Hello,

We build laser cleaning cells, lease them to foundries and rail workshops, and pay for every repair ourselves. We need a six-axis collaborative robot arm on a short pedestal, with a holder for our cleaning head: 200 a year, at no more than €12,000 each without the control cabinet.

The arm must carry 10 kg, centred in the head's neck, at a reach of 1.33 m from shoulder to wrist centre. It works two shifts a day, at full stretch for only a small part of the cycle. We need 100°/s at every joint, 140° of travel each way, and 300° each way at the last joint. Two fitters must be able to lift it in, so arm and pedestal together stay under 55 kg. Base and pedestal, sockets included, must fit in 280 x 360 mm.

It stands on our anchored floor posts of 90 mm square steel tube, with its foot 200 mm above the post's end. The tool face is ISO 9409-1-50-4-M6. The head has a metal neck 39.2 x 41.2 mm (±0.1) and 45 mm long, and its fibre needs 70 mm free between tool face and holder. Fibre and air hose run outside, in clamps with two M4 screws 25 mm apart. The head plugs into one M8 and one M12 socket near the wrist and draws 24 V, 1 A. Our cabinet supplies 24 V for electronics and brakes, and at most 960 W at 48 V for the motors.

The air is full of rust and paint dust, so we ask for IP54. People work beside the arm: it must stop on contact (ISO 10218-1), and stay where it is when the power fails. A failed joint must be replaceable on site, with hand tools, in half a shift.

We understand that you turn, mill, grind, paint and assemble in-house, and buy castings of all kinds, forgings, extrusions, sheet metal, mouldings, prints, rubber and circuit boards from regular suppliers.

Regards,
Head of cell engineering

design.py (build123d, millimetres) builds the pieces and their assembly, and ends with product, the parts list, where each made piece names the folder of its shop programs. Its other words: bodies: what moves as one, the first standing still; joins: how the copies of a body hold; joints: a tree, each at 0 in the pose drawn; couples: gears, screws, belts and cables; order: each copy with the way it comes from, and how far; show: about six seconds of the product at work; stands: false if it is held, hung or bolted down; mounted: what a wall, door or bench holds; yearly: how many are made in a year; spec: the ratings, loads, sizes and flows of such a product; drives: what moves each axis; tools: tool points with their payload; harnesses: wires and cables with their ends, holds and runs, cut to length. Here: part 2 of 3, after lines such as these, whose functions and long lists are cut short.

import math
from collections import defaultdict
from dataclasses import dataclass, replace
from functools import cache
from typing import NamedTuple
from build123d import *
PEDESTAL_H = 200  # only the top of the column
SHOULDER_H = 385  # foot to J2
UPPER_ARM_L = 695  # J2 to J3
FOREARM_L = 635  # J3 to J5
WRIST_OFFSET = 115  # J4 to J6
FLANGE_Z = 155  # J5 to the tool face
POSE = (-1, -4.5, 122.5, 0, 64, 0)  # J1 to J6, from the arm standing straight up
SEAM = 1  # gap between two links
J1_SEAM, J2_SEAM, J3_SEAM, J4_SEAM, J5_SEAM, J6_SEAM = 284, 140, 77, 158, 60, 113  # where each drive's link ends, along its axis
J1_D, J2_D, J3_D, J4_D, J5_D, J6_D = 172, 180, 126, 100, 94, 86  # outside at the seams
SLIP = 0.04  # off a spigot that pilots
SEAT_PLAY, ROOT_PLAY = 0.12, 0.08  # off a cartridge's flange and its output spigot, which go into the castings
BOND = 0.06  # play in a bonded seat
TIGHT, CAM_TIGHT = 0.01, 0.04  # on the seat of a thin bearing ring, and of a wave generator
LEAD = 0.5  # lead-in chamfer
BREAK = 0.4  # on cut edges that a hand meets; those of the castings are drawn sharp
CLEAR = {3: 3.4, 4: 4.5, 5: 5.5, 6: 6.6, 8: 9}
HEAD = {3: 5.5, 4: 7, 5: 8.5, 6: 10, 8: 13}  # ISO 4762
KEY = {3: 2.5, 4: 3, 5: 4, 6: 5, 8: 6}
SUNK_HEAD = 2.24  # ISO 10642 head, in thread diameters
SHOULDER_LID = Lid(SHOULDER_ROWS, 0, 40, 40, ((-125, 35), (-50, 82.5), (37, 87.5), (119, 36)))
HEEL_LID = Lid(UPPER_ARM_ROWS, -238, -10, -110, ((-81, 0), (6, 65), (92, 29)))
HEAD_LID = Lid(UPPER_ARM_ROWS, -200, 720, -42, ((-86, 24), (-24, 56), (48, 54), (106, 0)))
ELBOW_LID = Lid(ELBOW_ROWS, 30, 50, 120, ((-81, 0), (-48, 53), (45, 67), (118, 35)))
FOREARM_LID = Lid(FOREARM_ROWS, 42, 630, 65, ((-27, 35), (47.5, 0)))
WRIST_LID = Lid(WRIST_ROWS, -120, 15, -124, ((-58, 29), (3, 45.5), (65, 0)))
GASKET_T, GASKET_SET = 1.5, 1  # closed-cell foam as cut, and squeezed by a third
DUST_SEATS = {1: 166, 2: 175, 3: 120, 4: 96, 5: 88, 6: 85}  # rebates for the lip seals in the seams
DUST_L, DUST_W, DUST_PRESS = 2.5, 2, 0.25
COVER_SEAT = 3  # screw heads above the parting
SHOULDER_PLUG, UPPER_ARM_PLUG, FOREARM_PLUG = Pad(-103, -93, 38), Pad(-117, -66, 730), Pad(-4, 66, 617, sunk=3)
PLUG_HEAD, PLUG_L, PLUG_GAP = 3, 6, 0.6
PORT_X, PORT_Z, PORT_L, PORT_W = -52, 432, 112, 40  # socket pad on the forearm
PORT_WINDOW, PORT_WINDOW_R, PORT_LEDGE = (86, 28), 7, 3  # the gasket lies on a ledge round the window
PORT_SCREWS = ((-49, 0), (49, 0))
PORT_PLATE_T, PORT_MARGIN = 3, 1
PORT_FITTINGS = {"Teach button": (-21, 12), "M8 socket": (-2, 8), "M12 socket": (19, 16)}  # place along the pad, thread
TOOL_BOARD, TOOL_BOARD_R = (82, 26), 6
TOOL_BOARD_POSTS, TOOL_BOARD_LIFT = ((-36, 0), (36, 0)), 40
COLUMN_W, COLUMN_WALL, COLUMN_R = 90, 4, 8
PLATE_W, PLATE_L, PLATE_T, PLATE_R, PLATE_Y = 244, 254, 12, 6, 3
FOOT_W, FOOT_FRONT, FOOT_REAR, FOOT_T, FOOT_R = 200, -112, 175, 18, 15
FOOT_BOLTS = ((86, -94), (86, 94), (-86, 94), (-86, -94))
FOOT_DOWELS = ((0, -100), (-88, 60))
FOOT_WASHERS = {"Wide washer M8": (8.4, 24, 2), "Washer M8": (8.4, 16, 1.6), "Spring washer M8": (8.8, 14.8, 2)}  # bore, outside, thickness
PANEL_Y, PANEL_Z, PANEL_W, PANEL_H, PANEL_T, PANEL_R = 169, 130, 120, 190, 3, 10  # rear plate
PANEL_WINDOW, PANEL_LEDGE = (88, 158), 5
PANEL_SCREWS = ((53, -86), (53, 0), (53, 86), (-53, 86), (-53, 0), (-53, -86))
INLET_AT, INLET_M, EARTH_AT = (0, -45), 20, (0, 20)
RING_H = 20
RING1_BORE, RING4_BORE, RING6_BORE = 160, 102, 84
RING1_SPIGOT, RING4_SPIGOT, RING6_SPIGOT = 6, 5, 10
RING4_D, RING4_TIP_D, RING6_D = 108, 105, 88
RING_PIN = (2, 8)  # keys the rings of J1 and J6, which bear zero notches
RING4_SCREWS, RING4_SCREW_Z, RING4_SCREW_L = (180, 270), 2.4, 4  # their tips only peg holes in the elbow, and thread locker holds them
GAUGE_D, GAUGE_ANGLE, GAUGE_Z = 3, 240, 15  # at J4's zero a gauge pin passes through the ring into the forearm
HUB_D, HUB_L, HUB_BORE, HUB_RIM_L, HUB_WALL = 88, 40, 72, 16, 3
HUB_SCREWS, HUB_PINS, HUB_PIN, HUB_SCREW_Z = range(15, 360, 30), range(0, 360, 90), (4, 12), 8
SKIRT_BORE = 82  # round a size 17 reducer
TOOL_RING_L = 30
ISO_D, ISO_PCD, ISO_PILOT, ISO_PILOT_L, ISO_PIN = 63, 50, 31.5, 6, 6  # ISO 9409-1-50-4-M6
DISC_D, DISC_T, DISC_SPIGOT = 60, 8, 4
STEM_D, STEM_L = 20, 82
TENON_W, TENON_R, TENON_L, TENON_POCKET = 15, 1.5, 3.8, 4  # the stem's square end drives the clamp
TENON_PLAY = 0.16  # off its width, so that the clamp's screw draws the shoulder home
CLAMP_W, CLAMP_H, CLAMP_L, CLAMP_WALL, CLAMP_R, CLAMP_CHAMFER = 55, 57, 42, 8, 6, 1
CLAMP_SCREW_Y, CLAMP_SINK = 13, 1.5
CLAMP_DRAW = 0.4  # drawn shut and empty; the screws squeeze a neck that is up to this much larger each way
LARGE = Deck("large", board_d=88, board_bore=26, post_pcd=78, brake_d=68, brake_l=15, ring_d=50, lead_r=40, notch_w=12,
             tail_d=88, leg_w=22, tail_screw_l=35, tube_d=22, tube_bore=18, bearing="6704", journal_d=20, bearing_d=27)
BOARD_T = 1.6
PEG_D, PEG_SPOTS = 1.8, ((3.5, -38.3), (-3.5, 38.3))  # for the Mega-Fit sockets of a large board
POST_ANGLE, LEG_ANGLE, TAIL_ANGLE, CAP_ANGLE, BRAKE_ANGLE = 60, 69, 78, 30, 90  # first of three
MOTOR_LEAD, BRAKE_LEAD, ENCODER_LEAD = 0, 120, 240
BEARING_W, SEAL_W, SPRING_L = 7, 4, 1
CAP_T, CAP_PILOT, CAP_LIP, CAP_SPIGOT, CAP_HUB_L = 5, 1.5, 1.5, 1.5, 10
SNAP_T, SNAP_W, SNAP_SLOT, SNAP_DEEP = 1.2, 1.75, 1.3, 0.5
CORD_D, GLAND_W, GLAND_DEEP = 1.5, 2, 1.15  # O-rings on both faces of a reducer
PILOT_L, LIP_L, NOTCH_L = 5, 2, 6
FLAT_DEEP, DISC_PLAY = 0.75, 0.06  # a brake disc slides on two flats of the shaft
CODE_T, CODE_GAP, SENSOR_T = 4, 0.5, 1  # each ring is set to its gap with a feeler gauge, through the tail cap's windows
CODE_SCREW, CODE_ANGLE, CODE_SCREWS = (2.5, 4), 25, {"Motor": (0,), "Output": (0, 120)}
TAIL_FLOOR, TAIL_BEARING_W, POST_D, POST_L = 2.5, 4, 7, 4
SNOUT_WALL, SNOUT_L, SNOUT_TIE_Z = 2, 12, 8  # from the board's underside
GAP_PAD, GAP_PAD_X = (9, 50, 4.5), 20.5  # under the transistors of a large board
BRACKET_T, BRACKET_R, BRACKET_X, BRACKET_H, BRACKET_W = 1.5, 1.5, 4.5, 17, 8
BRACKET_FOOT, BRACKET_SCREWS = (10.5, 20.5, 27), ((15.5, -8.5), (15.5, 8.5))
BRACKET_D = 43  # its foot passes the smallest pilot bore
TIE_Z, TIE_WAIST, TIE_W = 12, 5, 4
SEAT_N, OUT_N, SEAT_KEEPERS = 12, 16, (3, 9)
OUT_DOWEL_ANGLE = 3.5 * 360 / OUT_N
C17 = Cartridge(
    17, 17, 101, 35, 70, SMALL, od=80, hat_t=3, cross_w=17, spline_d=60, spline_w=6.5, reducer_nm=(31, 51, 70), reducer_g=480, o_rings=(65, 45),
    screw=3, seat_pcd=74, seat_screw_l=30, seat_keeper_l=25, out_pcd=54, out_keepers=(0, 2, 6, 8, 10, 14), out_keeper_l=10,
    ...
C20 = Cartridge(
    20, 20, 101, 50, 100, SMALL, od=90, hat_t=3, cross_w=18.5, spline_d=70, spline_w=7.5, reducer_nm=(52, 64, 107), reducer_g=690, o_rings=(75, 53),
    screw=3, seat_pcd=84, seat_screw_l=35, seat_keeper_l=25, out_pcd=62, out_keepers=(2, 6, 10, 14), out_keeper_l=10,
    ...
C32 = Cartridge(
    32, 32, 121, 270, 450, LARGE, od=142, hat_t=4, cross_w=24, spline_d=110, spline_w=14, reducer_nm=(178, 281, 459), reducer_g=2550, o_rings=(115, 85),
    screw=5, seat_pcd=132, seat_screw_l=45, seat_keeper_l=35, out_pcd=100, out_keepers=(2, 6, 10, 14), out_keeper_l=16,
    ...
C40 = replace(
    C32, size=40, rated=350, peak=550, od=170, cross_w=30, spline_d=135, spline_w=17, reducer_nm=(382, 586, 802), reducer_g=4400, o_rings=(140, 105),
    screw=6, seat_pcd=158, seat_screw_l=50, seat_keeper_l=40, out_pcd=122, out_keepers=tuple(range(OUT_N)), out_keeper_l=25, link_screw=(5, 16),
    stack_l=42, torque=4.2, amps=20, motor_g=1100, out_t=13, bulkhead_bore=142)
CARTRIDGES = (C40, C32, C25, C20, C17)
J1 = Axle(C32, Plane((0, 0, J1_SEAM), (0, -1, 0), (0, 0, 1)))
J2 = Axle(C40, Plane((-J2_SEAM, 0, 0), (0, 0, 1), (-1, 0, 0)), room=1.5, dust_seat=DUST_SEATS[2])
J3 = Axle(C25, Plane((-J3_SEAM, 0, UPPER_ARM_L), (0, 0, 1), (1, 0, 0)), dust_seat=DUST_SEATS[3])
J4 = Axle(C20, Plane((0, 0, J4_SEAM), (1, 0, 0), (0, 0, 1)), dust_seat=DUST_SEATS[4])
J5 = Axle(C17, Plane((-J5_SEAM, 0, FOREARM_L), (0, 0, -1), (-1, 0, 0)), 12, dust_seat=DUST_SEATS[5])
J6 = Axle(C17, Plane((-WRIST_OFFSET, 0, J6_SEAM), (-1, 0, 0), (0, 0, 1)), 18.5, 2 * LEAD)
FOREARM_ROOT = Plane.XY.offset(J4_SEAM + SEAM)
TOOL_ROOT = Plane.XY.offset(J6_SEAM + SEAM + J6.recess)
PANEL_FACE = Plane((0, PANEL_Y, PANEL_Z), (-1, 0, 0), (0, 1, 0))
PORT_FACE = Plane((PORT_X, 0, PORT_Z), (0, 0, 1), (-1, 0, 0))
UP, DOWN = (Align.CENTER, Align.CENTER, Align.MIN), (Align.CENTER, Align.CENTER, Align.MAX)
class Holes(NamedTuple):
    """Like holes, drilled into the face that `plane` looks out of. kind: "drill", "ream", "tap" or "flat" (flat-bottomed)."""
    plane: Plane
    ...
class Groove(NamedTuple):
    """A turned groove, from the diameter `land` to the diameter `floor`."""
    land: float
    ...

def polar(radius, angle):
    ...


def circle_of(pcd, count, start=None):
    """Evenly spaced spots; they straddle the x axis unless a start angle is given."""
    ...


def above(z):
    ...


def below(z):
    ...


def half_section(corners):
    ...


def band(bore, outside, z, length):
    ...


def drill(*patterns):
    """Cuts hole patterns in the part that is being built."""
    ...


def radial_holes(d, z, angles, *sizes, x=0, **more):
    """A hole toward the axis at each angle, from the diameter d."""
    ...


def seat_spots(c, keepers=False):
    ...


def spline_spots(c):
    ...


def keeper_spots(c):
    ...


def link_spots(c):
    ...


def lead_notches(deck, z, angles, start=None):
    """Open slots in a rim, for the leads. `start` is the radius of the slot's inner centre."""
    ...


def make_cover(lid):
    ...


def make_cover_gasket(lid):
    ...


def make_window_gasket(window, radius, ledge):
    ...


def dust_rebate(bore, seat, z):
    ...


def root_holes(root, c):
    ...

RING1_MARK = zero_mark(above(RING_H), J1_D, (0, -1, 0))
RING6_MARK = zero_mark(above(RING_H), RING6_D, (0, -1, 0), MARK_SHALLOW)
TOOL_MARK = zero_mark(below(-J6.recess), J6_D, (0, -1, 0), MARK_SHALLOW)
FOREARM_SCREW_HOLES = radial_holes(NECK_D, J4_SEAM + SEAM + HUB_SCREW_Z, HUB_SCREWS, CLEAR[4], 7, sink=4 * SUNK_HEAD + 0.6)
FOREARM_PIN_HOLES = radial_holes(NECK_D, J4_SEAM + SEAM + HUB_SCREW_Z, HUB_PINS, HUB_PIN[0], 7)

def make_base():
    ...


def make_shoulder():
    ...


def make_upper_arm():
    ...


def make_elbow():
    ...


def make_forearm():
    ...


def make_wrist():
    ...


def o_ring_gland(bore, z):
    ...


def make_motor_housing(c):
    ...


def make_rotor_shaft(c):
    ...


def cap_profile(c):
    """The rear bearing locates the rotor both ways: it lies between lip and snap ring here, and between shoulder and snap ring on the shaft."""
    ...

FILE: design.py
def cap_groove(c):
    return Groove(c.bearing_d, c.bearing_d + 2 * SNAP_DEEP, c.z_rear + BEARING_W, SNAP_SLOT)


def cap_holes(c):
    return [Holes(below(c.z_rim), circle_of(c.cap_pcd, 3, -CAP_ANGLE), CLEAR[3], CAP_T),
            Holes(below(c.z_rim), circle_of(c.deck.post_pcd, 3, -TAIL_ANGLE), 3, CAP_T + CAP_SPIGOT, "tap"),
            Holes(below(c.z_cap), circle_of(c.deck.brake_pcd, 3, -BRAKE_ANGLE), 3, CAP_LIP + CAP_HUB_L, "tap")]


def make_rear_cap(c):
    with BuildPart() as cap:
        revolve(half_section(cap_profile(c)))
        revolve(cap_groove(c).section, mode=Mode.SUBTRACT)
        extrude(lead_notches(c.deck, c.z_cap, [MOTOR_LEAD], c.notch_r), CAP_PILOT + CAP_T + CAP_SPIGOT, mode=Mode.SUBTRACT)
        drill(*cap_holes(c))
    return cap.part


def output_profile(c):
    seal, spigot, lip, deck = c.nose_d + c.seal_rise, c.spigot_d - ROOT_PLAY, c.z_spline - LIP_L, c.deck
    return [(c.spline_d, lip, 0.3), (c.spline_d + 4, lip, 0.3), (c.spline_d + 4, c.z_out, LEAD), (spigot, c.z_out), (spigot, c.z_spigot, LEAD),
            (deck.tube_bore, c.z_spigot, 0.6), (deck.tube_bore, c.z_spigot - 1), (deck.tube_d + BOND, c.z_spigot - 1),
            (deck.tube_d + BOND, c.z_spline + SEAL_W, 0.3), (seal, c.z_spline + SEAL_W), (seal, c.z_spline, LEAD), (c.spline_d, c.z_spline)]


def output_holes(c):
    face, (d, length) = above(c.z_out), c.link_screw
    return [Holes(face, link_spots(c), CLEAR[d], c.out_t) if c.bolted_through else Holes(face, link_spots(c), d, length - c.link_t + 1.5, "tap", blind=True),
            Holes(face, keeper_spots(c), CLEAR[c.screw], c.out_t, sink=c.screw * SUNK_HEAD + 0.4),
            Holes(face, circle_of(c.link_pcd, 1, OUT_DOWEL_ANGLE), c.dowel[0], c.flange_t, "ream", blind=not c.bolted_through),
            Holes(above(c.z_spigot), BRACKET_SCREWS, 3, 5.5, "tap", blind=True)]


def make_output_flange(c):
    with BuildPart() as flange:
        revolve(half_section(output_profile(c)))
        revolve(o_ring_gland(c.o_rings[1], c.z_spline), mode=Mode.SUBTRACT)
        drill(*output_holes(c))
    return flange.part


def tube_profile(c):
    """The rear end slides in the output encoder's ring and in the tail cap's bearing."""
    deck = c.deck
    seat, end, shoulder = deck.journal_d - SLIP / 2, c.z_floor - TAIL_BEARING_W, c.z_reader - BOARD_T
    return [(deck.tube_bore, end, 0.25), (seat, end, 0.4), (seat, shoulder), (deck.tube_d, shoulder),
            (deck.tube_d, c.z_spigot - 1, 0.4), (deck.tube_bore, c.z_spigot - 1, 0.25)]


def make_cable_tube(c):
    with BuildPart() as tube:
        revolve(half_section(tube_profile(c)))
    return tube.part


def tail_levels(deck):
    """Floor, reader's ledge and feet of a tail cap, from the underside of its drive board."""
    c = next(c for c in CARTRIDGES if c.deck is deck)
    return [round(z - c.z_board, 1) for z in (c.z_floor, c.z_reader - BOARD_T, c.z_rim)]


def tail_profile(deck):
    (floor, ledge, feet), snout, seat = tail_levels(deck), deck.snout_bore + 2 * SNOUT_WALL, deck.bearing_d - TIGHT
    shoulder = floor - TAIL_BEARING_W
    return [(deck.snout_bore, -SNOUT_L, 1), (snout, -SNOUT_L), (snout, 0), (deck.tail_d, 0), (deck.tail_d, feet),
            (deck.pilot_d, feet, 0.3), (deck.pilot_d, ledge), (deck.ring_d + 2, ledge), (deck.ring_d + 2, floor), (seat, floor, LEAD), (seat, shoulder),
            (deck.bearing_d - 2, shoulder), (deck.bearing_d - 2, shoulder - 1), (deck.snout_bore, shoulder - 1, LEAD)]


def tail_groove(deck):
    snout = deck.snout_bore + 2 * SNOUT_WALL
    return Groove(snout, snout - 1, -SNOUT_TIE_Z - TIE_W / 2, TIE_W)


def tail_holes(deck):
    (_, ledge, feet), screws = tail_levels(deck), circle_of(deck.post_pcd, 3, -TAIL_ANGLE)
    seat = feet + CAP_T - LEAD - deck.tail_screw_l
    return [Holes(below(POST_L), screws, 6, seat - POST_L, "flat"), Holes(below(seat), screws, CLEAR[3], feet - seat),
            Holes(below(0), circle_of(deck.post_pcd, 3, -POST_ANGLE), 3, 5.5, "tap", blind=True),
            Holes(above(ledge), circle_of(deck.brake_pcd, 3, LEG_ANGLE), 3, 5.5, "tap", blind=True)]


def make_tail_cap(deck):
    """Three legs stand round the brake. It carries the cable tube's bearing, the reader and the board, and the bus is tied to its snout."""
    floor, _, feet = tail_levels(deck)
    with BuildPart() as cap:
        revolve(half_section(tail_profile(deck)))
        revolve(tail_groove(deck).section, mode=Mode.SUBTRACT)
        with BuildSketch(above(floor)):
            Circle(deck.tail_d)
            with PolarLocations(deck.tail_d / 2, 3, LEG_ANGLE):
                Rectangle(deck.tail_d, deck.leg_w, mode=Mode.SUBTRACT)
        extrude(amount=feet - floor, mode=Mode.SUBTRACT)
        with BuildSketch():
            Circle(deck.tail_d)
            Circle(deck.hub_d / 2, mode=Mode.SUBTRACT)
            with PolarLocations(deck.post_pcd / 2, 3, POST_ANGLE):
                Circle(POST_D / 2, mode=Mode.SUBTRACT)
        extrude(amount=POST_L, mode=Mode.SUBTRACT)
        extrude(lead_notches(deck, POST_L, [MOTOR_LEAD, BRAKE_LEAD, ENCODER_LEAD]), TAIL_FLOOR, mode=Mode.SUBTRACT)
        with Locations((0, 0, -BOARD_T)):
            Box(deck.hub_d, deck.hub_d, SNOUT_L, align=(Align.MIN, Align.CENTER, Align.MAX), mode=Mode.SUBTRACT)
        drill(*tail_holes(deck))
    return cap.part


def make_cable_bracket():
    start, end, width = BRACKET_FOOT
    with BuildPart() as bracket:
        with BuildSketch(Plane.XZ) as side:
            Polygon((BRACKET_X, 0), (start, 0), (start, BRACKET_T), (BRACKET_X + BRACKET_T, BRACKET_T),
                    (BRACKET_X + BRACKET_T, BRACKET_H), (BRACKET_X, BRACKET_H), align=None)
            fillet(side.vertices().sort_by_distance((BRACKET_X + BRACKET_T, BRACKET_T))[0], BRACKET_R)
            fillet(side.vertices().sort_by_distance((BRACKET_X, 0))[0], BRACKET_R + BRACKET_T)
        extrude(amount=BRACKET_W / 2, both=True)
        with Locations(((start + end) / 2, 0)):
            Box(end - start, width, BRACKET_T, align=UP)
        with Locations(*[(BRACKET_X, side * (TIE_WAIST + BRACKET_W) / 2, TIE_Z) for side in (1, -1)]):
            Box(4 * BRACKET_T, BRACKET_W, TIE_W, mode=Mode.SUBTRACT)
        Cylinder(BRACKET_D / 2, BRACKET_H, align=UP, mode=Mode.INTERSECT)
        with Locations(*BRACKET_SCREWS):
            Hole(CLEAR[3] / 2)
    return bracket.part


# ================================================================ bought units of a cartridge
def raceway(c, play):
    """The vee in which the crossed rollers run, from the rear to the front."""
    d, middle = c.spline_d + 1 + play, c.z_ring - c.cross_w / 2
    return [(d, c.z_ring - c.cross_w + 1), (d, middle - 3), (d + 6, middle), (d, middle + 3), (d, c.z_ring)]


def reducer_holes(c):
    return Holes(above(c.z_ring), circle_of(c.seat_pcd, SEAT_N), CLEAR[c.screw], c.z_ring)


def make_crossed_roller_outer(c):
    with BuildPart() as ring:
        race, rear = raceway(c, 0.1), c.z_ring - c.cross_w
        revolve(half_section([(race[0][0], rear), (c.od - SLIP, rear), (c.od - SLIP, c.z_ring, 0.3), *race[::-1]]))
        drill(reducer_holes(c))
    return ring.part


def make_crossed_roller_inner(c):
    with BuildPart() as ring:
        race = raceway(c, 0)
        revolve(half_section([(c.pitch_d + 3, race[0][1], 1), *race, (c.pitch_d + 3, c.z_ring)]))
    return ring.part


def make_circular_spline(c):
    with BuildPart() as spline:
        revolve(half_section([(c.pitch_d + 0.3, c.z_ring), (c.spline_d - SLIP, c.z_ring), (c.spline_d - SLIP, c.z_spline, LEAD), (c.pitch_d + 0.3, c.z_spline)]))
        drill(Holes(above(c.z_spline), spline_spots(c), c.screw, c.spline_w, "tap"))
    return spline.part


def make_flexspline(c):
    brim, top, inside = c.spline_d + 2, c.flange_t + c.hat_t, c.pitch_d - 1.8
    with BuildPart() as hat:
        revolve(half_section([(brim, c.flange_t, LEAD), (c.od - 0.4, c.flange_t), (c.od - 0.4, top), (c.pitch_d - 0.6, top), (c.pitch_d - 0.6, c.z_ring),
                              (c.pitch_d, c.z_ring), (c.pitch_d, c.z_spline - 0.6), (inside, c.z_spline - 0.6), (inside, top - 0.6), (brim, top - 0.6)]))
        drill(reducer_holes(c))
    return hat.part


def make_wave_generator(c):
    hub, outside, front = c.nose_d + 7, c.pitch_d - 2, c.z_spline - 0.8
    with BuildPart() as cam:
        revolve(half_section([(c.nose_d, c.z_ring - 2, 0.3), (hub, c.z_ring - 2), (hub, c.z_ring), (outside, c.z_ring, LEAD), (outside, front, LEAD), (c.nose_d, front)]))
        revolve(band(0.8 * outside, 0.93 * outside, front - 1, 1), mode=Mode.SUBTRACT)  # cage of the flexible bearing
    return cam.part


def make_stator(c):
    with BuildPart() as stack:
        revolve(band(c.air_d, c.stator_d, c.z_stack, c.stack_l))
        chamfer(stack.edges().filter_by(GeomType.CIRCLE).group_by(SortBy.RADIUS)[-1], 0.3)
        with Locations(above(c.z_stack)), PolarLocations(c.air_d / 2, 12, 15):
            Box(2.4, 1.2, c.stack_l, align=UP, mode=Mode.SUBTRACT)
    return stack.part


def make_windings(c):
    inside, outside, length = c.air_d + 2.6, c.stator_d - 4.4, c.stack_l + 2 * c.coil_l
    with BuildPart() as coils:
        revolve(half_section([(inside, c.z_coil, 1), (outside, c.z_coil, 1), (outside, c.z_coil + length, 1), (inside, c.z_coil + length, 1)]))
        revolve(band(0, c.stator_d, c.z_stack, c.stack_l), mode=Mode.SUBTRACT)
        with Locations(above(c.z_coil), above(c.z_coil + length)), PolarLocations((inside + outside) / 4, 12, 15):
            Box(outside - inside, 0.8, 1.5 * c.coil_l, mode=Mode.SUBTRACT)
        with Locations((outside / 2 - 2, 0, c.z_coil)):  # where the three leads leave
            Box(c.deck.lead_r + 3.5 - outside / 2, c.deck.notch_w - 3, 3, align=(Align.MIN, Align.CENTER, Align.MIN))
    return coils.part


def make_magnet_ring(c):
    with BuildPart() as rotor:
        revolve(half_section([(c.rotor_bore, c.z_stack), (c.air_d - 1.2, c.z_stack), (c.air_d - 1.2, c.z_stack + c.stack_l), (c.rotor_bore, c.z_stack + c.stack_l, LEAD)]))
        with Locations(above(c.z_stack)), PolarLocations(c.air_d / 2, 14):
            Box(5, 0.5, c.stack_l, align=UP, mode=Mode.SUBTRACT)
    return rotor.part


def make_bearing_ring(size, outer, width=BEARING_W):
    seat, third, middle = size.bearing_d if outer else size.journal_d, (size.bearing_d - size.journal_d) / 3, width / 2
    land = size.journal_d + third + 0.1 * outer
    with BuildPart() as ring:
        revolve(half_section([(seat, 0, 0.3), (seat, width, 0.3), (land, width), (land, middle + third / 2), (land + third, middle),
                              (land, middle - third / 2), (land, 0)]))
    return ring.part


def make_snap_ring(groove):
    edge = groove.floor + math.copysign(2 * SNAP_W, groove.land - groove.floor)
    with BuildPart() as ring:
        revolve(band(*sorted((groove.floor, edge)), 0, SNAP_T), revolution_arc=345)
    return ring.part


def make_o_ring(bore):
    with BuildPart() as ring:
        Torus((bore + CORD_D) / 2, CORD_D / 2)
    return ring.part


def make_gap_pad():
    with BuildPart() as pad:
        Box(*GAP_PAD)
    return pad.part


def make_wave_spring(c):
    with BuildPart() as spring:
        revolve(band(c.bearing_d - 6, c.bearing_d - 1, 0, SPRING_L))
    return spring.part


def make_lip_seal(shaft_d, rise):
    outside = shaft_d + rise
    with BuildPart() as seal:
        revolve(half_section([(shaft_d + 1, 0), (outside, 0, 0.4), (outside, SEAL_W, 0.4), (outside - 2.4, SEAL_W), (outside - 2.4, 1.2),
                              (shaft_d + 2.4, 1.2), (shaft_d + 1.6, 3.2), (shaft_d, 2.8)]))
    return seal.part


def make_brake(c):
    """Pressure plate, armature and coil body, drawn released; without current, springs close them on the disc."""
    deck = c.deck
    with BuildPart() as brake:
        revolve(band(c.journal_d + 3, deck.brake_d, -deck.brake_l, deck.brake_l))
        revolve(band(0, deck.brake_pcd - 6, -3.2, 1.9), mode=Mode.SUBTRACT)
        revolve(band(deck.brake_d - 1.5, deck.brake_d, -3.2, 1.9), mode=Mode.SUBTRACT)
        with Locations(Rot(0, 0, BRAKE_LEAD) * Pos(deck.brake_d / 2 - 1, 0, -8)):
            Box(deck.lead_r + 2.5 - deck.brake_d / 2, 5, 3, align=(Align.MIN, Align.CENTER, Align.MIN))
        with Locations(below(-deck.brake_l)), PolarLocations(deck.brake_pcd / 2, 3, -BRAKE_ANGLE):
            CounterBoreHole(1.6, 3, deck.brake_l - 7)
    return brake.part


def make_brake_disc(c):
    """It floats on the shaft's flats, so the armature pushes it against the pressure plate and both linings grip."""
    hub, lining = c.nose_d + 4, c.deck.brake_pcd - 7
    with BuildPart() as disc:
        revolve(half_section([(0, -9), (hub, -9), (hub, -3), (lining, -3), (lining, -1.5), (0, -1.5)]))
        with BuildSketch():
            Circle((c.nose_d + DISC_PLAY) / 2)
            Rectangle(c.flats + DISC_PLAY, hub, mode=Mode.INTERSECT)
        extrude(amount=-c.deck.brake_l, mode=Mode.SUBTRACT)
    return disc.part


def code_holes(which, deck):
    return radial_holes(deck.ring_d, CODE_T / 2, CODE_SCREWS[which], CODE_SCREW[0], deck.ring_d / 2, "tap")


def make_code_ring(which, bore, deck):
    with BuildPart() as ring:
        revolve(half_section([(bore, 0, 0.3), (deck.ring_d, 0), (deck.ring_d, CODE_T), (bore, CODE_T, 0.3)]))
        drill(*code_holes(which, deck))
    return ring.part


def make_encoder_reader(deck):
    """Each face has two opposite read heads, whose mean is free of the ring's run-out."""
    with BuildPart() as reader:
        with BuildSketch():
            Circle((deck.pilot_d - SEAT_PLAY) / 2)
            Rectangle(deck.lead_r + 2, deck.notch_w - 1, rotation=ENCODER_LEAD, align=(Align.MIN, Align.CENTER))
            Circle(deck.tube_d / 2 + 1.5, mode=Mode.SUBTRACT)
        extrude(amount=-BOARD_T)
        with Locations(above(-BOARD_T / 2)), PolarLocations(deck.ring_d / 2 - 3, 2, LEG_ANGLE + 90):
            Box(5, 7, BOARD_T + 2 * SENSOR_T)
        with PolarLocations(deck.brake_pcd / 2, 3, LEG_ANGLE):
            Hole(CLEAR[3] / 2)
    return reader.part


# ================================================================ boards
def make_drive_board(deck):
    with BuildPart() as board:
        revolve(band(deck.board_bore, deck.board_d, 0, BOARD_T))
        extrude(lead_notches(deck, 0, [MOTOR_LEAD, BRAKE_LEAD, ENCODER_LEAD]), BOARD_T, mode=Mode.SUBTRACT)
        with PolarLocations(deck.post_pcd / 2, 3, POST_ANGLE):
            Hole(1.6)
        if deck is LARGE:
            with Locations(*PEG_SPOTS):
                Hole(PEG_D / 2)
    return board.part


def make_tool_board():
    with BuildPart() as board:
        with BuildSketch():
            RectangleRounded(*TOOL_BOARD, TOOL_BOARD_R)
        extrude(amount=BOARD_T)
        with Locations(*TOOL_BOARD_POSTS):
            Hole(1.6)
    return board.part


# ================================================================ rings, hub, plates
RING1_PROFILE = [(J1_D, RING_H, 0.3), (J1_D, 0, 0.3), (RING1_BORE, 0, LEAD), *dust_rebate(RING1_BORE, DUST_SEATS[1], RING_H)]
RING4_PROFILE = [(RING4_BORE, 0, LEAD), (RING4_D, 0), (RING4_D, RING4_SPIGOT), (RING4_TIP_D, RING_H, 0.3), (RING4_BORE, RING_H, 0.3)]
RING6_PROFILE = [(RING6_D, RING_H, 0.3), (RING6_D, 0, 0.3), (RING6_BORE, 0, LEAD), (RING6_BORE, RING6_SPIGOT + 1), (SKIRT_BORE, RING6_SPIGOT + 1),
                 *dust_rebate(SKIRT_BORE, DUST_SEATS[6], RING_H)]
HUB_PROFILE = [(C20.spigot_d, 0, LEAD), (HUB_D - SLIP, 0, LEAD), (HUB_D - SLIP, HUB_L, 1), (HUB_D - 2 * HUB_WALL, HUB_L, LEAD),
               (HUB_D - 2 * HUB_WALL, HUB_RIM_L + 5), (HUB_BORE, HUB_RIM_L), (HUB_BORE, C20.link_t), (C20.spigot_d, C20.link_t)]
# Radial holes
RING1_KEY = radial_holes(J1_D, RING1_SPIGOT / 2, [90], *RING_PIN)
RING6_KEY = radial_holes(RING6_D, RING6_SPIGOT / 4, [270], *RING_PIN)
RING4_LOCKS = radial_holes(RING4_D, RING4_SCREW_Z, RING4_SCREWS, 3, RING4_SCREW_L, "tap")
RING4_GAUGE = radial_holes(RING4_D, GAUGE_Z, [GAUGE_ANGLE], GAUGE_D, 4)
HUB_SCREW_HOLES = radial_holes(HUB_D, HUB_SCREW_Z, HUB_SCREWS, 4, (HUB_D - HUB_BORE) / 2 + 0.5, "tap")
HUB_PIN_HOLES = radial_holes(HUB_D, HUB_SCREW_Z, HUB_PINS, HUB_PIN[0], (HUB_D - HUB_BORE) / 2 + 0.5)


def make_red_ring(profile, *holes):
    with BuildPart() as ring:
        revolve(half_section(profile))
        if holes:
            drill(*holes)
    return ring.part


def make_dust_ring(joint):
    """A face seal as fitted: its case is pressed into the rebate, and its greased lip leans outward against the next link."""
    seat, root, tip = DUST_SEATS[joint], -0.8, SEAM + DUST_PRESS
    bore = seat - 2 * DUST_W
    with BuildPart() as ring:
        revolve(half_section([(bore, -DUST_L), (seat, -DUST_L, 0.3), (seat, root), (bore + 1.4, root), (seat - 0.6, tip - 0.35), (seat - 1.2, tip), (bore, root)]))
    return ring.part


def make_forearm_hub():
    with BuildPart() as hub:
        revolve(half_section(HUB_PROFILE))
        drill(*root_holes(Plane.XY, C20), *HUB_SCREW_HOLES, *HUB_PIN_HOLES)
    return hub.part


def make_rear_plate():
    with BuildPart() as plate:
        with BuildSketch():
            RectangleRounded(PANEL_W, PANEL_H, PANEL_R)
        extrude(amount=PANEL_T)
        with Locations(*PANEL_SCREWS, EARTH_AT):
            Hole(CLEAR[4] / 2)
        with Locations(INLET_AT):
            Hole(INLET_M / 2 + 0.15)
    return plate.part


def make_rear_gasket():
    return make_window_gasket(PANEL_WINDOW, PANEL_R, PANEL_LEDGE)

def make_socket_plate():
    with BuildPart() as plate:
        with BuildSketch():
            SlotOverall(PORT_L - 2 * PORT_MARGIN, PORT_W - 2 * PORT_MARGIN)
        extrude(amount=PORT_PLATE_T)
        with Locations(*PORT_SCREWS, *TOOL_BOARD_POSTS):
            Hole(CLEAR[3] / 2)
        for x, thread in PORT_FITTINGS.values():
            with Locations((x, 0)):
                Hole(thread / 2 + 0.15)
    return plate.part


def make_socket_gasket():
    return make_window_gasket(PORT_WINDOW, PORT_WINDOW_R, PORT_LEDGE)


# ================================================================ pedestal
PLATE_HOLES = [Holes(above(0), FOOT_BOLTS, 8, PLATE_T, "tap"), Holes(above(0), FOOT_DOWELS, 8, PLATE_T, "ream")]


def plate_outline(margin=0):
    with BuildSketch() as outline, Locations((0, PLATE_Y)):
        RectangleRounded(PLATE_W + 2 * margin, PLATE_L + 2 * margin, PLATE_R + margin)
    return outline.sketch


def make_pedestal_plate():
    with BuildPart() as plate:
        extrude(plate_outline(), -PLATE_T)
        chamfer(plate.faces().filter_by(Axis.Z).edges(), BREAK)
        drill(*PLATE_HOLES)
    return plate.part


def make_pedestal_column():
    with BuildPart() as column:
        with BuildSketch():
            RectangleRounded(COLUMN_W, COLUMN_W, COLUMN_R)
            RectangleRounded(COLUMN_W - 2 * COLUMN_WALL, COLUMN_W - 2 * COLUMN_WALL, COLUMN_R - COLUMN_WALL, mode=Mode.SUBTRACT)
        extrude(amount=PEDESTAL_H - PLATE_T)
    return column.part


# ================================================================ tool flange and head clamp
TOOL_L = FLANGE_Z - TOOL_ROOT.origin.Z
TOOL_STEP = TOOL_RING_L - J6.recess
TOOL_PROFILE = [(SKIRT_BORE, -J6.recess, 0.3), (J6_D, -J6.recess, 0.3), (J6_D, TOOL_STEP, 1), (ISO_D, TOOL_STEP), (ISO_D, TOOL_L, LEAD),
                (ISO_PILOT, TOOL_L, LEAD), (ISO_PILOT, TOOL_L - ISO_PILOT_L), (ISO_PILOT - 6.5, TOOL_L - ISO_PILOT_L), (ISO_PILOT - 6.5, C17.link_t + 1),
                (C17.spigot_d, C17.link_t + 1), (C17.spigot_d, 0, LEAD), (SKIRT_BORE, 0)]
TOOL_HOLES = [Holes(above(TOOL_L), link_spots(C17), 6, TOOL_L - C17.link_t, "flat"),
              Holes(above(TOOL_L), circle_of(ISO_PCD, 4), 6, 10, "tap", blind=True),  # ISO 9409-1-50-4-M6
              Holes(above(TOOL_L), circle_of(ISO_PCD, 1, 0), ISO_PIN, 7, "ream", blind=True),
              root_holes(Plane.XY, C17)[0], root_holes(Plane.XY, C17)[1]._replace(depth=4.5, blind=True)]
STEM_END = DISC_T + STEM_L
STEM_PROFILE = [(0, -DISC_SPIGOT), (ISO_PILOT - SLIP, -DISC_SPIGOT, LEAD), (ISO_PILOT - SLIP, 0), (DISC_D, 0, LEAD), (DISC_D, DISC_T, 0.3),
                (STEM_D, DISC_T, 1), (STEM_D, STEM_END + TENON_L, 0.3), (0, STEM_END + TENON_L)]
STEM_HOLES = [Holes(below(0), circle_of(ISO_PCD, 4), CLEAR[6], DISC_T), Holes(below(0), circle_of(ISO_PCD, 1, 0), ISO_PIN, DISC_T, "ream"),
              Holes(above(STEM_END + TENON_L), ((0, 0),), 6, 23, "tap", blind=True)]
CLAMP_TOP = Plane(((CLAMP_WALL - CLAMP_W) / 2, 0, 0), (1, 0, 0), (0, 0, -1))
CLAMP_SIDE = Plane((CLAMP_W / 2, 0, CLAMP_H - CLAMP_WALL / 2), (0, 0, 1), (1, 0, 0))
CLAMP_SCREWS = ((0, -CLAMP_SCREW_Y), (0, CLAMP_SCREW_Y))
CLAMP_HOLES = [*[Holes(face, CLAMP_SCREWS, HEAD[3] + 2 * CLAMP_DRAW, CLAMP_SINK, "flat") for face in (CLAMP_TOP, CLAMP_SIDE)],
               *[Holes(face.offset(-CLAMP_SINK), CLAMP_SCREWS, 3 + 2 * CLAMP_DRAW, CLAMP_WALL - CLAMP_SINK) for face in (CLAMP_TOP, CLAMP_SIDE)],
               Holes(above(CLAMP_WALL), ((0, 0),), CLEAR[6], CLAMP_WALL, sink=6 * SUNK_HEAD + 0.2)]
JAW_HOLES = [Holes(face.offset(-CLAMP_WALL), CLAMP_SCREWS, 3, 11, "tap", blind=True) for face in (CLAMP_TOP, CLAMP_SIDE)]


def make_tool_flange():
    with BuildPart() as flange:
        revolve(half_section(TOOL_PROFILE))
        drill(*TOOL_HOLES, TOOL_MARK)
    return flange.part


def make_stem():
    """Disc and stem are one piece."""
    with BuildPart() as stem:
        revolve(half_section(STEM_PROFILE))
        with BuildSketch(above(STEM_END)):
            Circle(STEM_D)
            RectangleRounded(TENON_W - TENON_PLAY, TENON_W - TENON_PLAY, TENON_R, mode=Mode.SUBTRACT)
        extrude(amount=TENON_L, mode=Mode.SUBTRACT)
        drill(*STEM_HOLES)
    return stem.part


def clamp_half(mode):
    """The square frame parts at two opposite corners: the jaw is what lies in one square, the body is the rest."""
    with BuildPart() as half:
        with BuildSketch(Plane.XZ), Locations((0, CLAMP_H / 2)):
            RectangleRounded(CLAMP_W, CLAMP_H, CLAMP_R)
        extrude(amount=CLAMP_L / 2, both=True)
        chamfer(half.faces().filter_by(Axis.Y).edges(), CLAMP_CHAMFER)
        with Locations((0, 0, CLAMP_H / 2)):
            Box(CLAMP_W - 2 * CLAMP_WALL, CLAMP_L, CLAMP_H - 2 * CLAMP_WALL, mode=Mode.SUBTRACT)
        with Locations((-CLAMP_WALL, 0, CLAMP_H / 2 + CLAMP_WALL)):
            Box(CLAMP_W, CLAMP_L, CLAMP_H, mode=mode)
    return half.part


def make_clamp_body():
    with BuildPart() as body:
        add(clamp_half(Mode.SUBTRACT))
        with BuildSketch():
            RectangleRounded(TENON_W, TENON_W, TENON_R)
        extrude(amount=TENON_POCKET, mode=Mode.SUBTRACT)
        drill(*CLAMP_HOLES)
    return body.part


def make_clamp_jaw():
    with BuildPart() as jaw:
        add(clamp_half(Mode.INTERSECT))
        drill(*JAW_HOLES)
    return jaw.part


# ================================================================ standard parts
def hexagon(flats, z):
    with BuildSketch(above(z)) as shape:
        RegularPolygon(flats / 2, 6, major_radius=False)
    return shape.sketch


def make_cap_screw(d, length):
    with BuildPart() as screw:
        revolve(half_section([(0, -length), (d, -length, 0.12 * d), (d, 0), (HEAD[d], 0), (HEAD[d], d, 0.09 * d), (0, d)]))
        extrude(hexagon(KEY[d], d), -0.55 * d, mode=Mode.SUBTRACT)
    return screw.part


def make_sunk_screw(d, length):
    with BuildPart() as screw:
        revolve(half_section([(0, -length), (d, -length, 0.1 * d), (d, (1 - SUNK_HEAD) * d / 2), (SUNK_HEAD * d, 0), (0, 0)]))
        extrude(hexagon(KEY[d] - 0.5, 0), -0.44 * d, mode=Mode.SUBTRACT)
    return screw.part


def make_set_screw(d, length):
    with BuildPart() as screw:
        revolve(half_section([(0, -length), (d, -length, 0.12 * d), (d, 0), (0, 0)]))
        extrude(hexagon(d / 2, 0), -0.4 * d, mode=Mode.SUBTRACT)
    return screw.part


def make_dowel(d, length):
    with BuildPart() as pin:
        Cylinder(d / 2, length, align=UP)
        chamfer(pin.edges().filter_by(GeomType.CIRCLE), 0.1 * d)
    return pin.part


def make_washer(bore, outside, thickness):
    with BuildPart() as washer:
        revolve(band(bore, outside, 0, thickness))
    return washer.part


def make_spring_washer(bore, outside, thickness):
    with BuildPart() as washer:
        revolve(band(bore, outside, 0, thickness), revolution_arc=355)
    return washer.part


def make_spring_pin(d, length):
    with BuildPart() as pin:
        revolve(half_section([(0.6 * d, -length), (d, -length, 0.1 * d), (d, 0, 0.1 * d), (0.6 * d, 0)]), revolution_arc=345)
    return pin.part


def make_standoff(length):
    with BuildPart() as post:
        extrude(hexagon(5.5, 0), length)
        with Locations(above(length), below(0)):
            Cylinder(1.5, 6, align=DOWN, mode=Mode.SUBTRACT)
    return post.part


def make_plug(thread, head, slotted):
    with BuildPart() as plug:
        revolve(half_section([(0, -PLUG_L), (thread, -PLUG_L, 0.8), (thread, 0), (head, 0), (head, PLUG_HEAD, LEAD), (0, PLUG_HEAD)]))
        if slotted:
            with BuildSketch(above(PLUG_HEAD)):
                SlotOverall(0.6 * head, 1.8)
            extrude(amount=-2, mode=Mode.SUBTRACT)
        else:
            extrude(hexagon(5, PLUG_HEAD), -4, mode=Mode.SUBTRACT)
    return plug.part


def make_nut(thread, height):
    with BuildPart() as nut:
        extrude(hexagon(thread + 3, 0), height)
        Hole(thread / 2)
    return nut.part


FITTING_BACK = 10


def make_fitting(thread, d, length, pins=0):
    """A round panel socket, capped if it shows no pins, or a push button."""
    with BuildPart() as fitting:
        Cylinder(thread / 2, FITTING_BACK, align=DOWN)
        extrude(hexagon(max(thread, d) + 2, 0), 4)
        Cylinder(d / 2, length, align=UP)
        chamfer(fitting.edges().sort_by(Axis.Z)[-1], 0.8)
        if pins:
            with Locations(above(length)):
                Cylinder(d / 2 - 1.5, 2, align=DOWN, mode=Mode.SUBTRACT)
                with PolarLocations(d / 5, pins):
                    Cylinder(d / 25, 8, align=DOWN, mode=Mode.SUBTRACT)
    return fitting.part


# ================================================================ where everything goes, in the order of assembly
BASE = Pos(0, 0, PEDESTAL_H)
SHOULDER = BASE * Pos(0, 0, SHOULDER_H) * Rot(0, 0, POSE[0])
UPPER_ARM = SHOULDER * Rot(POSE[1], 0, 0)
ELBOW = UPPER_ARM * Pos(0, 0, UPPER_ARM_L) * Rot(POSE[2], 0, 0)
FOREARM = ELBOW * Rot(0, 0, POSE[3])
WRIST = FOREARM * Pos(0, 0, FOREARM_L) * Rot(POSE[4], 0, 0)
TOOL = WRIST * Pos(-WRIST_OFFSET, 0, 0) * Rot(0, 0, POSE[5])
LINKS = ("base", "shoulder", "upper arm", "elbow", "forearm", "wrist", "tool")
AXLES = dict(enumerate((J1, J2, J3, J4, J5, J6), 1))
SEATS = {j: frame * AXLES[j].seat.location for j, frame in enumerate((BASE, SHOULDER, UPPER_ARM, ELBOW, FOREARM, WRIST), 1)}
SENSE = {1: 1, 2: -1, 3: 1, 4: 1, 5: -1, 6: 1}  # J2 and J5 look against their axes
OUTPUTS = {j: SEATS[j] * Rot(0, 0, SENSE[j] * angle) for j, angle in enumerate(POSE, 1)}
PANEL = BASE * PANEL_FACE.location
PORT = FOREARM * PORT_FACE.location
FLIP = Rot(180, 0, 0)

places, bodies, joins, order = defaultdict(list), defaultdict(list), [], []
fitted = defaultdict(dict)  # the copies of each joint that drives and wires refer to


def point(frame, x=0, y=0, z=0):
    return list((frame * Pos(x, y, z)).position)


def way(frame, x=0, y=0, z=1):
    return list((frame * Pos(x, y, z)).position - frame.position)


def fit(piece, place, body):
    places[piece].append(place)
    bodies[body].append(f"{piece}-{len(places[piece])}")
    return bodies[body][-1]


def fit_all(piece, frame, spots, z, body, turn=Location()):
    return [fit(piece, frame * Pos(x, y, z) * turn, body) for x, y in spots]


def put(copies, frame, side=1, travel=60):
    return {"put": [copies] if isinstance(copies, str) else copies, "from": way(frame, z=side), "travel": travel}


def code_screw_steps(which, ring, deck, shaft_d, body):
    frames = [ring * holes.plane.offset((shaft_d - deck.ring_d) / 2 + CODE_SCREW[1]).location for holes in code_holes(which, deck)]
    return [put(fit("Set screw M{}x{}".format(*CODE_SCREW), frame, body), frame, 1, 40) for frame in frames]


def cartridge_steps(j):
    """Joint j is built on the bench, and goes into its link as one. No press acts through balls: the rear bearing goes into its cap by the
    outer ring, both bearings go on the shaft by their inner rings, and the shaft's bare tail stands on the anvil for the wave generator."""
    c, at, out = AXLES[j].cartridge, SEATS[j], OUTPUTS[j]
    deck, fixed, driven, spinning = c.deck, LINKS[j - 1], LINKS[j], f"J{j} rotor"
    dowel, window = "Dowel {}x{}".format(*c.dowel), at * Rot(0, 0, CODE_ANGLE)

    def part(name, body, z=0, turn=Location(), frame=None):
        fitted[j][name] = fit(c.piece(name), (frame or {fixed: at, driven: out, spinning: window}[body]) * Pos(0, 0, z) * turn, body)
        return fitted[j][name]

    def screws(length, pcd, angle, z, side=-1):
        return put(fit_all(f"Screw M3x{length}", at, circle_of(pcd, 3, angle), z, fixed, FLIP if side < 0 else Location()), at, side)

    housing, stator, windings = (part(name, fixed) for name in ("Motor housing", "Stator", "Windings"))
    cap = part("Rear cap", fixed, c.z_cap - next(kin.z_cap for kin in CARTRIDGES if kin.size == c.frame))
    seal, spring = part("Motor seal", fixed, c.z_seal), part("Wave spring", fixed, c.z_front + BEARING_W)
    shaft, magnets, cam = (part(name, spinning) for name in ("Rotor shaft", "Magnet ring", "Wave generator"))
    front, rear = ([part("Bearing inner ring", spinning, z), part("Bearing outer ring", fixed, z)] for z in (c.z_front, c.z_rear))
    shaft_ring, bore_ring = part("Shaft snap ring", spinning, c.z_rear - SNAP_T), part("Bore snap ring", fixed, c.z_rear + BEARING_W)
    reducer = [part("Flexspline", fixed), part("Crossed roller outer", fixed), part("Crossed roller inner", driven), part("Circular spline", driven), cam]
    o_ring, out_o_ring = part("Housing O-ring", fixed, c.flange_t - GLAND_DEEP / 2), part("Output O-ring", driven, c.z_spline + GLAND_DEEP / 2)
    flange, tube, out_seal = part("Output flange", driven), part("Cable tube", driven), part("Output seal", driven, c.z_spline + SEAL_W, FLIP)
    brake, disc = part("Brake", fixed, c.z_cap), part("Brake disc", spinning, c.z_cap)
    motor_code, out_code = part("Motor encoder ring", spinning, c.z_code), part("Output encoder ring", driven, c.z_out_code, frame=window)
    tail, reader, board = part("Tail cap", fixed, c.z_board), part("Encoder reader", fixed, c.z_reader), part("Drive board", fixed, c.z_board, FLIP)
    steady = [part(f"Tube bearing {ring}", body, c.z_floor - TAIL_BEARING_W) for ring, body in (("inner", driven), ("outer", fixed))]
    seat_pin = fit(dowel, at * Pos(c.seat_pcd / 2, 0, c.flange_t - c.dowel[1]), fixed)
    out_pin = fit(dowel, out * Pos(*polar(c.link_pcd / 2, OUT_DOWEL_ANGLE), c.z_out - c.flange_t), driven)
    joins.extend([*pair, "glue"] for pair in ((stator, housing), (magnets, shaft), (tube, flange)))  # the tube cures on a mandrel that holds it square
    joins.extend([*pair, "press"] for pair in ((seal, housing), (out_seal, flange), (front[0], shaft), (rear[0], shaft), (rear[1], cap),
                                               (steady[1], tail), (cam, shaft), (seat_pin, housing), (out_pin, flange)))
    output = [{"put": [flange]}, put(out_seal, at, -1), put(out_o_ring, at, -1), put(tube, at, -1), put(out_pin, at)]
    if AXLES[j] is not J6:
        fitted[j]["Bracket"] = fit("Cable bracket", out * Pos(0, 0, c.z_spigot), driven)
        output += [put(fitted[j]["Bracket"], at), put(fit_all("Screw M3x6", out, BRACKET_SCREWS, c.z_spigot + BRACKET_T, driven), at)]
    cooling = []
    if deck is LARGE:
        pad = fit("Gap pad", at * Pos(GAP_PAD_X, 0, c.z_board + POST_L / 2), fixed)
        joins.append([pad, tail, "glue"])
        cooling.append(put(pad, at, -1))
    return [
        {"group": f"cap {j}", "steps": [{"put": [cap]}, put(rear, at), put(bore_ring, at)]},
        {"group": f"rotor {j}", "steps": [{"put": [shaft]}, put(magnets, at, -1, 100), put(front, at), put(f"@cap {j}", at, -1), put(shaft_ring, at, -1)]},
        {"group": f"output {j}", "steps": output},
        {"group": f"tail {j}", "steps": [{"put": [tail]}, put(steady, at), put(out_code, at), put(reader, at), screws(6, deck.brake_pcd, LEG_ANGLE, c.z_reader, 1)]},
        {"group": f"cartridge {j}", "steps": [
            {"put": [housing]}, put(seat_pin, at), put(seal, at, -1, 100), put([stator, windings], at, -1, 80), put(spring, at, -1, 100),
            put(f"@rotor {j}", at, -1, 140), screws(10, c.cap_pcd, CAP_ANGLE, c.z_rim),
            put(o_ring, at), put(reducer, at, 1, 80), put(fit_all(f"Screw M{c.screw}x{c.seat_keeper_l}", at, seat_spots(c, keepers=True), c.z_ring, fixed), at),
            put(f"@output {j}", at, 1, 180), put(fit_all(f"Sunk screw M{c.screw}x{c.out_keeper_l}", out, keeper_spots(c), c.z_out - 0.2, driven), at),
            put([brake, disc], at, -1), screws(12, deck.brake_pcd, BRAKE_ANGLE, c.z_cap - 7), put(motor_code, at, -1),
            put(f"@tail {j}", at, -1), screws(deck.tail_screw_l, deck.post_pcd, TAIL_ANGLE, c.z_board + tail_holes(deck)[1].plane.origin.Z),
            *code_screw_steps("Motor", window * Pos(0, 0, c.z_code), deck, c.flats, spinning),
            *code_screw_steps("Output", window * Pos(0, 0, c.z_out_code), deck, deck.journal_d - SLIP / 2, driven),
            *cooling, put(board, at, -1), screws(6, deck.post_pcd, POST_ANGLE, c.z_board - BOARD_T)]},
        put(f"@cartridge {j}", at, 1, 220),
        put(fit_all(f"Screw M{c.screw}x{c.seat_screw_l}", at, seat_spots(c), c.z_ring, fixed), at, 1, 100)]


def driven_steps(j, piece, place, reach):
    """A link goes on its joint's output, and is screwed down from inside."""
    c, at = AXLES[j].cartridge, OUTPUTS[j]
    link = fit(piece, place, LINKS[j])
    return [put(link, at), put(fit_all("Screw M{}x{}".format(*c.link_screw), at, link_spots(c), c.z_spigot, LINKS[j]), at, 1, reach)]


def dust_ring_step(j, on):
    ring = fit(f"Dust ring J{j}", SEATS[j] * Pos(0, 0, AXLES[j].depth), LINKS[j - 1])
    joins.append([ring, on, "press"])
    return put(ring, SEATS[j])


def pin_step(size, at, into, body):
    pin = fit("Spring pin {}x{}".format(*size), at * Pos(0, 0, -0.3), body)
    joins.append([pin, into, "press"])
    return put(pin, at, 1, 30)


def red_ring_steps(j, place, on, key):
    ring = fit(f"Red ring J{j}", place, LINKS[j - 1])
    joins.append([ring, on, "glue"])
    return [put(ring, SEATS[j]), pin_step(RING_PIN, place * key.plane.location, ring, LINKS[j - 1]), dust_ring_step(j, ring)]


def cover_steps(name, lid, frame, body):
    at = frame * lid.plane.location
    return [put(fit(f"{name} gasket", at * Pos(0, 0, (GASKET_SET - GASKET_T) / 2), body), at, 1, 120), put(fit(f"{name} cover", at, body), at, 1, 120),
            put(fit_all("Screw M3x8", at, lid.spots, COVER_SEAT, body), at, 1, 150)]


# Cap screws are of class 12.9 and sunk screws of 10.9. All go in with medium thread locker; those of the covers have a nylon patch instead, which spares the plastic.
# pedestal and base
order += [{"put": [fit("Pedestal column", Location(), "base")]}, put(fit("Pedestal plate", BASE, "base"), BASE)]
foot_pins = fit_all("Dowel 8x20", BASE, FOOT_DOWELS, -PLATE_T, "base")
joins += [["Pedestal plate-1", "Pedestal column-1", "weld"], *([pin, "Pedestal plate-1", "press"] for pin in foot_pins)]  # MAG fillet all round
order += [put(foot_pins, BASE), put(fit("Base", BASE, "base"), BASE)]
stack = FOOT_T
for name, (_, _, thickness) in FOOT_WASHERS.items():
    order.append(put(fit_all(name, BASE, FOOT_BOLTS, stack, "base"), BASE, 1, 300))
    stack += thickness
order.append(put(fit_all("Screw M8x50", BASE, FOOT_BOLTS, stack, "base"), BASE, 1, 320))

# the arm, from the base out
RING4 = ELBOW * Pos(0, 0, J4_SEAM - RING4_SPIGOT)
order += [*cartridge_steps(1), *red_ring_steps(1, BASE * Pos(0, 0, J1_SEAM - RING_H), "Base-1", *RING1_KEY), *driven_steps(1, "Shoulder", SHOULDER, 280),
          *cartridge_steps(2), dust_ring_step(2, "Shoulder-1"), *driven_steps(2, "Upper arm", UPPER_ARM, 180),
          *cartridge_steps(3), dust_ring_step(3, "Upper arm-1"), *driven_steps(3, "Elbow", ELBOW, 200),
          *cartridge_steps(4), dust_ring_step(4, "Elbow-1"), *driven_steps(4, "Forearm hub", FOREARM * FOREARM_ROOT.location * Rot(0, 0, 180), 80),
          put(fit("Red ring J4", RING4, "elbow"), ELBOW), put(fit("Forearm", FOREARM, "forearm"), FOREARM)]
steps = [pin_step(HUB_PIN, FOREARM * holes.plane.location, "Forearm hub-1", "forearm") for holes in FOREARM_PIN_HOLES]
for holes in FOREARM_SCREW_HOLES:
    at = FOREARM * holes.plane.location
    steps.append(put(fit("Sunk screw M4x12", at * Pos(0, 0, -0.3), "forearm"), at, 1, 30))
# The hub carries the forearm by itself, and the red ring rests further up the tube, until pins and screws are in.
order += [{**step, "aside": {"Red ring J4-1": way(FOREARM, z=RING_H + 5)}} for step in steps]
order += [put(fit(f"Set screw M3x{RING4_SCREW_L}", RING4 * holes.plane.location, "elbow"), RING4 * holes.plane.location, 1, 15) for holes in RING4_LOCKS]
order += [*cartridge_steps(5), dust_ring_step(5, "Forearm-1"), *driven_steps(5, "Wrist", WRIST, 120),
          *cartridge_steps(6), *red_ring_steps(6, WRIST * Pos(-WRIST_OFFSET, 0, J6_SEAM - RING_H), "Wrist-1", *RING6_KEY),
          *driven_steps(6, "Tool flange", TOOL * TOOL_ROOT.location, 60)]

# rear plate with the inlet and the earth screw
order += [
    {"group": "rear plate", "steps": [
        {"put": [fit("Rear plate", PANEL, "base")]}, put(fit("M23 inlet", PANEL * Pos(*INLET_AT, PANEL_T), "base"), PANEL),
        put(fit(f"Panel nut M{INLET_M}", PANEL * Pos(*INLET_AT) * FLIP, "base"), PANEL, -1),
        put(fit("Earth screw", PANEL * Pos(*EARTH_AT, PANEL_T), "base"), PANEL),
        put(fit("Earth washer", PANEL * Pos(*EARTH_AT) * FLIP, "base"), PANEL, -1), put(fit("Earth nut", PANEL * Pos(*EARTH_AT, -0.8) * FLIP, "base"), PANEL, -1)]},
    put(fit("Rear gasket", PANEL * Pos(0, 0, -(GASKET_SET + GASKET_T) / 2), "base"), PANEL), put("@rear plate", PANEL),
    put(fit_all("Screw M4x12", PANEL, PANEL_SCREWS, PANEL_T, "base"), PANEL)]

# socket plate with the tool board
steps = [{"put": [fit("Socket plate", PORT, "forearm")]}]
for name, (x, thread) in PORT_FITTINGS.items():
    steps += [put(fit(name, PORT * Pos(x, 0, PORT_PLATE_T) * Rot(0, 0, 30), "forearm"), PORT),
              put(fit(f"Panel nut M{thread}", PORT * Pos(x, 0) * Rot(0, 0, 30) * FLIP, "forearm"), PORT, -1)]
steps += [put(fit_all(f"Standoff M3x{TOOL_BOARD_LIFT}", PORT, TOOL_BOARD_POSTS, 0, "forearm", FLIP), PORT, -1),
          put(fit_all("Screw M3x8", PORT, TOOL_BOARD_POSTS, PORT_PLATE_T, "forearm"), PORT),
          put(fit("Tool board", PORT * Pos(0, 0, -TOOL_BOARD_LIFT) * FLIP, "forearm"), PORT, -1),
          put(fit_all("Screw M3x6", PORT, TOOL_BOARD_POSTS, -TOOL_BOARD_LIFT - BOARD_T, "forearm", FLIP), PORT, -1)]
order += [{"group": "socket plate", "steps": steps}, put(fit("Socket gasket", PORT * Pos(0, 0, -(GASKET_SET + GASKET_T) / 2), "forearm"), PORT),
          put("@socket plate", PORT, 1, 80), put(fit_all("Screw M3x8", PORT, PORT_SCREWS, PORT_PLATE_T, "forearm"), PORT)]

# covers and plugs
COVERS = {"Shoulder": (SHOULDER_LID, SHOULDER, "shoulder"), "Arm heel": (HEEL_LID, UPPER_ARM, "upper arm"), "Arm head": (HEAD_LID, UPPER_ARM, "upper arm"),
          "Elbow": (ELBOW_LID, ELBOW, "elbow"), "Forearm": (FOREARM_LID, FOREARM, "forearm"), "Wrist": (WRIST_LID, WRIST, "wrist")}
for name, where in COVERS.items():
    order += cover_steps(name, *where)
for name, plug, frame, body, turn in (("Slotted plug", SHOULDER_PLUG, SHOULDER, "shoulder", 50), ("Slotted plug", UPPER_ARM_PLUG, UPPER_ARM, "upper arm", 5),
                                      ("Socket plug", FOREARM_PLUG, FOREARM, "forearm", 0)):
    at = frame * plug.plane.location
    order.append(put(fit(name, at * Pos(0, 0, -plug.sunk - PLUG_HEAD) * Rot(0, 0, turn), body), at, 1, 30))

# head clamp
DISC = TOOL * Pos(0, 0, FLANGE_Z)
CLAMP = DISC * Pos(0, 0, STEM_END)
order += [
    {"group": "stem", "steps": [{"put": [fit("Stem", DISC, "tool")]}, put(fit("Dowel 6x12", DISC * Pos(ISO_PCD / 2, 0, -5), "tool"), DISC, -1)]},
    put("@stem", DISC), put(fit_all("Screw M6x16", DISC, circle_of(ISO_PCD, 4), DISC_T, "tool"), DISC, 1, 40),
    put(fit("Clamp body", CLAMP, "tool"), DISC), put(fit("Sunk screw M6x25", CLAMP * Pos(0, 0, CLAMP_WALL - 0.1), "tool"), DISC),
    put(fit("Clamp jaw", CLAMP, "tool"), DISC),
    *[put(fit_all("Screw M3x16", CLAMP * face.location, CLAMP_SCREWS, -CLAMP_SINK, "tool"), CLAMP * face.location, 1, 30) for face in (CLAMP_TOP, CLAMP_SIDE)]]
joins.append(["Dowel 6x12-1", "Stem-1", "press"])


def copies(name, shape):
    return [place * shape for place in places[name]]


if __name__ == "__main__":
    assembly = Compound(children=[
        *copies("Pedestal column", make_pedestal_column()),  # Pedestal column
        *copies("Pedestal plate", make_pedestal_plate()),  # Pedestal plate
        *copies("Base", make_base()),  # Base
        *copies("Shoulder", make_shoulder()),  # Shoulder
        *copies("Upper arm", make_upper_arm()),  # Upper arm
        *copies("Elbow", make_elbow()),  # Elbow
        *copies("Forearm hub", make_forearm_hub()),  # Forearm hub
        *copies("Forearm", make_forearm()),  # Forearm
        *copies("Wrist", make_wrist()),  # Wrist
        *copies("Tool flange", make_tool_flange()),  # Tool flange
        *copies("Stem", make_stem()),  # Stem
        *copies("Clamp body", make_clamp_body()),  # Clamp body
        *copies("Clamp jaw", make_clamp_jaw()),  # Clamp jaw
        *copies("Rear plate", make_rear_plate()),  # Rear plate
        *copies("Rear gasket", make_rear_gasket()),  # Rear gasket
        *copies("Socket plate", make_socket_plate()),  # Socket plate
        *copies("Socket gasket", make_socket_gasket()),  # Socket gasket
        *copies("Cable bracket", make_cable_bracket()),  # Cable bracket
        *copies("Tool board", make_tool_board()),  # Tool board
        *copies("Shoulder cover", make_cover(SHOULDER_LID)),  # Shoulder cover
        *copies("Shoulder gasket", make_cover_gasket(SHOULDER_LID)),  # Shoulder gasket
        *copies("Arm heel cover", make_cover(HEEL_LID)),  # Arm heel cover
        *copies("Arm heel gasket", make_cover_gasket(HEEL_LID)),  # Arm heel gasket
        *copies("Arm head cover", make_cover(HEAD_LID)),  # Arm head cover
        *copies("Arm head gasket", make_cover_gasket(HEAD_LID)),  # Arm head gasket
        *copies("Elbow cover", make_cover(ELBOW_LID)),  # Elbow cover
        *copies("Elbow gasket", make_cover_gasket(ELBOW_LID)),  # Elbow gasket
        *copies("Forearm cover", make_cover(FOREARM_LID)),  # Forearm cover
        *copies("Forearm gasket", make_cover_gasket(FOREARM_LID)),  # Forearm gasket
        *copies("Wrist cover", make_cover(WRIST_LID)),  # Wrist cover
        *copies("Wrist gasket", make_cover_gasket(WRIST_LID)),  # Wrist gasket
        *copies("Red ring J1", make_red_ring(RING1_PROFILE, RING1_MARK, *RING1_KEY)),  # Red ring J1
        *copies("Red ring J4", make_red_ring(RING4_PROFILE, *RING4_LOCKS, *RING4_GAUGE)),  # Red ring J4
        *copies("Red ring J6", make_red_ring(RING6_PROFILE, RING6_MARK, *RING6_KEY)),  # Red ring J6
        *copies("Dust ring J1", make_dust_ring(1)),  # Dust ring J1
        *copies("Dust ring J2", make_dust_ring(2)),  # Dust ring J2
        *copies("Dust ring J3", make_dust_ring(3)),  # Dust ring J3
        *copies("Dust ring J4", make_dust_ring(4)),  # Dust ring J4
        *copies("Dust ring J5", make_dust_ring(5)),  # Dust ring J5
        *copies("Dust ring J6", make_dust_ring(6)),  # Dust ring J6
        *copies("Motor housing 40", make_motor_housing(C40)),  # Motor housing 40
        *copies("Rotor shaft 40", make_rotor_shaft(C40)),  # Rotor shaft 40
        *copies("Output flange 40", make_output_flange(C40)),  # Output flange 40
        *copies("Cable tube 40", make_cable_tube(C40)),  # Cable tube 40
        *copies("Flexspline 40", make_flexspline(C40)),  # Flexspline 40
        *copies("Circular spline 40", make_circular_spline(C40)),  # Circular spline 40
        *copies("Wave generator 40", make_wave_generator(C40)),  # Wave generator 40
        *copies("Crossed roller outer 40", make_crossed_roller_outer(C40)),  # Crossed roller outer 40
        *copies("Crossed roller inner 40", make_crossed_roller_inner(C40)),  # Crossed roller inner 40
        *copies("Stator 40", make_stator(C40)),  # Stator 40
        *copies("Windings 40", make_windings(C40)),  # Windings 40
        *copies("Magnet ring 40", make_magnet_ring(C40)),  # Magnet ring 40
        *copies("Housing O-ring 40", make_o_ring(C40.o_rings[0])),  # Housing O-ring 40
        *copies("Output O-ring 40", make_o_ring(C40.o_rings[1])),  # Output O-ring 40
        *copies("Motor housing 32", make_motor_housing(C32)),  # Motor housing 32
        *copies("Rotor shaft 32", make_rotor_shaft(C32)),  # Rotor shaft 32
        *copies("Output flange 32", make_output_flange(C32)),  # Output flange 32
        *copies("Cable tube 32", make_cable_tube(C32)),  # Cable tube 32
        *copies("Flexspline 32", make_flexspline(C32)),  # Flexspline 32
        *copies("Circular spline 32", make_circular_spline(C32)),  # Circular spline 32
        *copies("Wave generator 32", make_wave_generator(C32)),  # Wave generator 32
        *copies("Crossed roller outer 32", make_crossed_roller_outer(C32)),  # Crossed roller outer 32
        *copies("Crossed roller inner 32", make_crossed_roller_inner(C32)),  # Crossed roller inner 32
        *copies("Stator 32", make_stator(C32)),  # Stator 32
        *copies("Windings 32", make_windings(C32)),  # Windings 32
        *copies("Magnet ring 32", make_magnet_ring(C32)),  # Magnet ring 32
        *copies("Housing O-ring 32", make_o_ring(C32.o_rings[0])),  # Housing O-ring 32
        *copies("Output O-ring 32", make_o_ring(C32.o_rings[1])),  # Output O-ring 32
        *copies("Rear cap 32", make_rear_cap(C32)),  # Rear cap 32
        *copies("Wave spring 32", make_wave_spring(C32)),  # Wave spring 32
        *copies("Brake 32", make_brake(C32)),  # Brake 32
        *copies("Brake disc 32", make_brake_disc(C32)),  # Brake disc 32
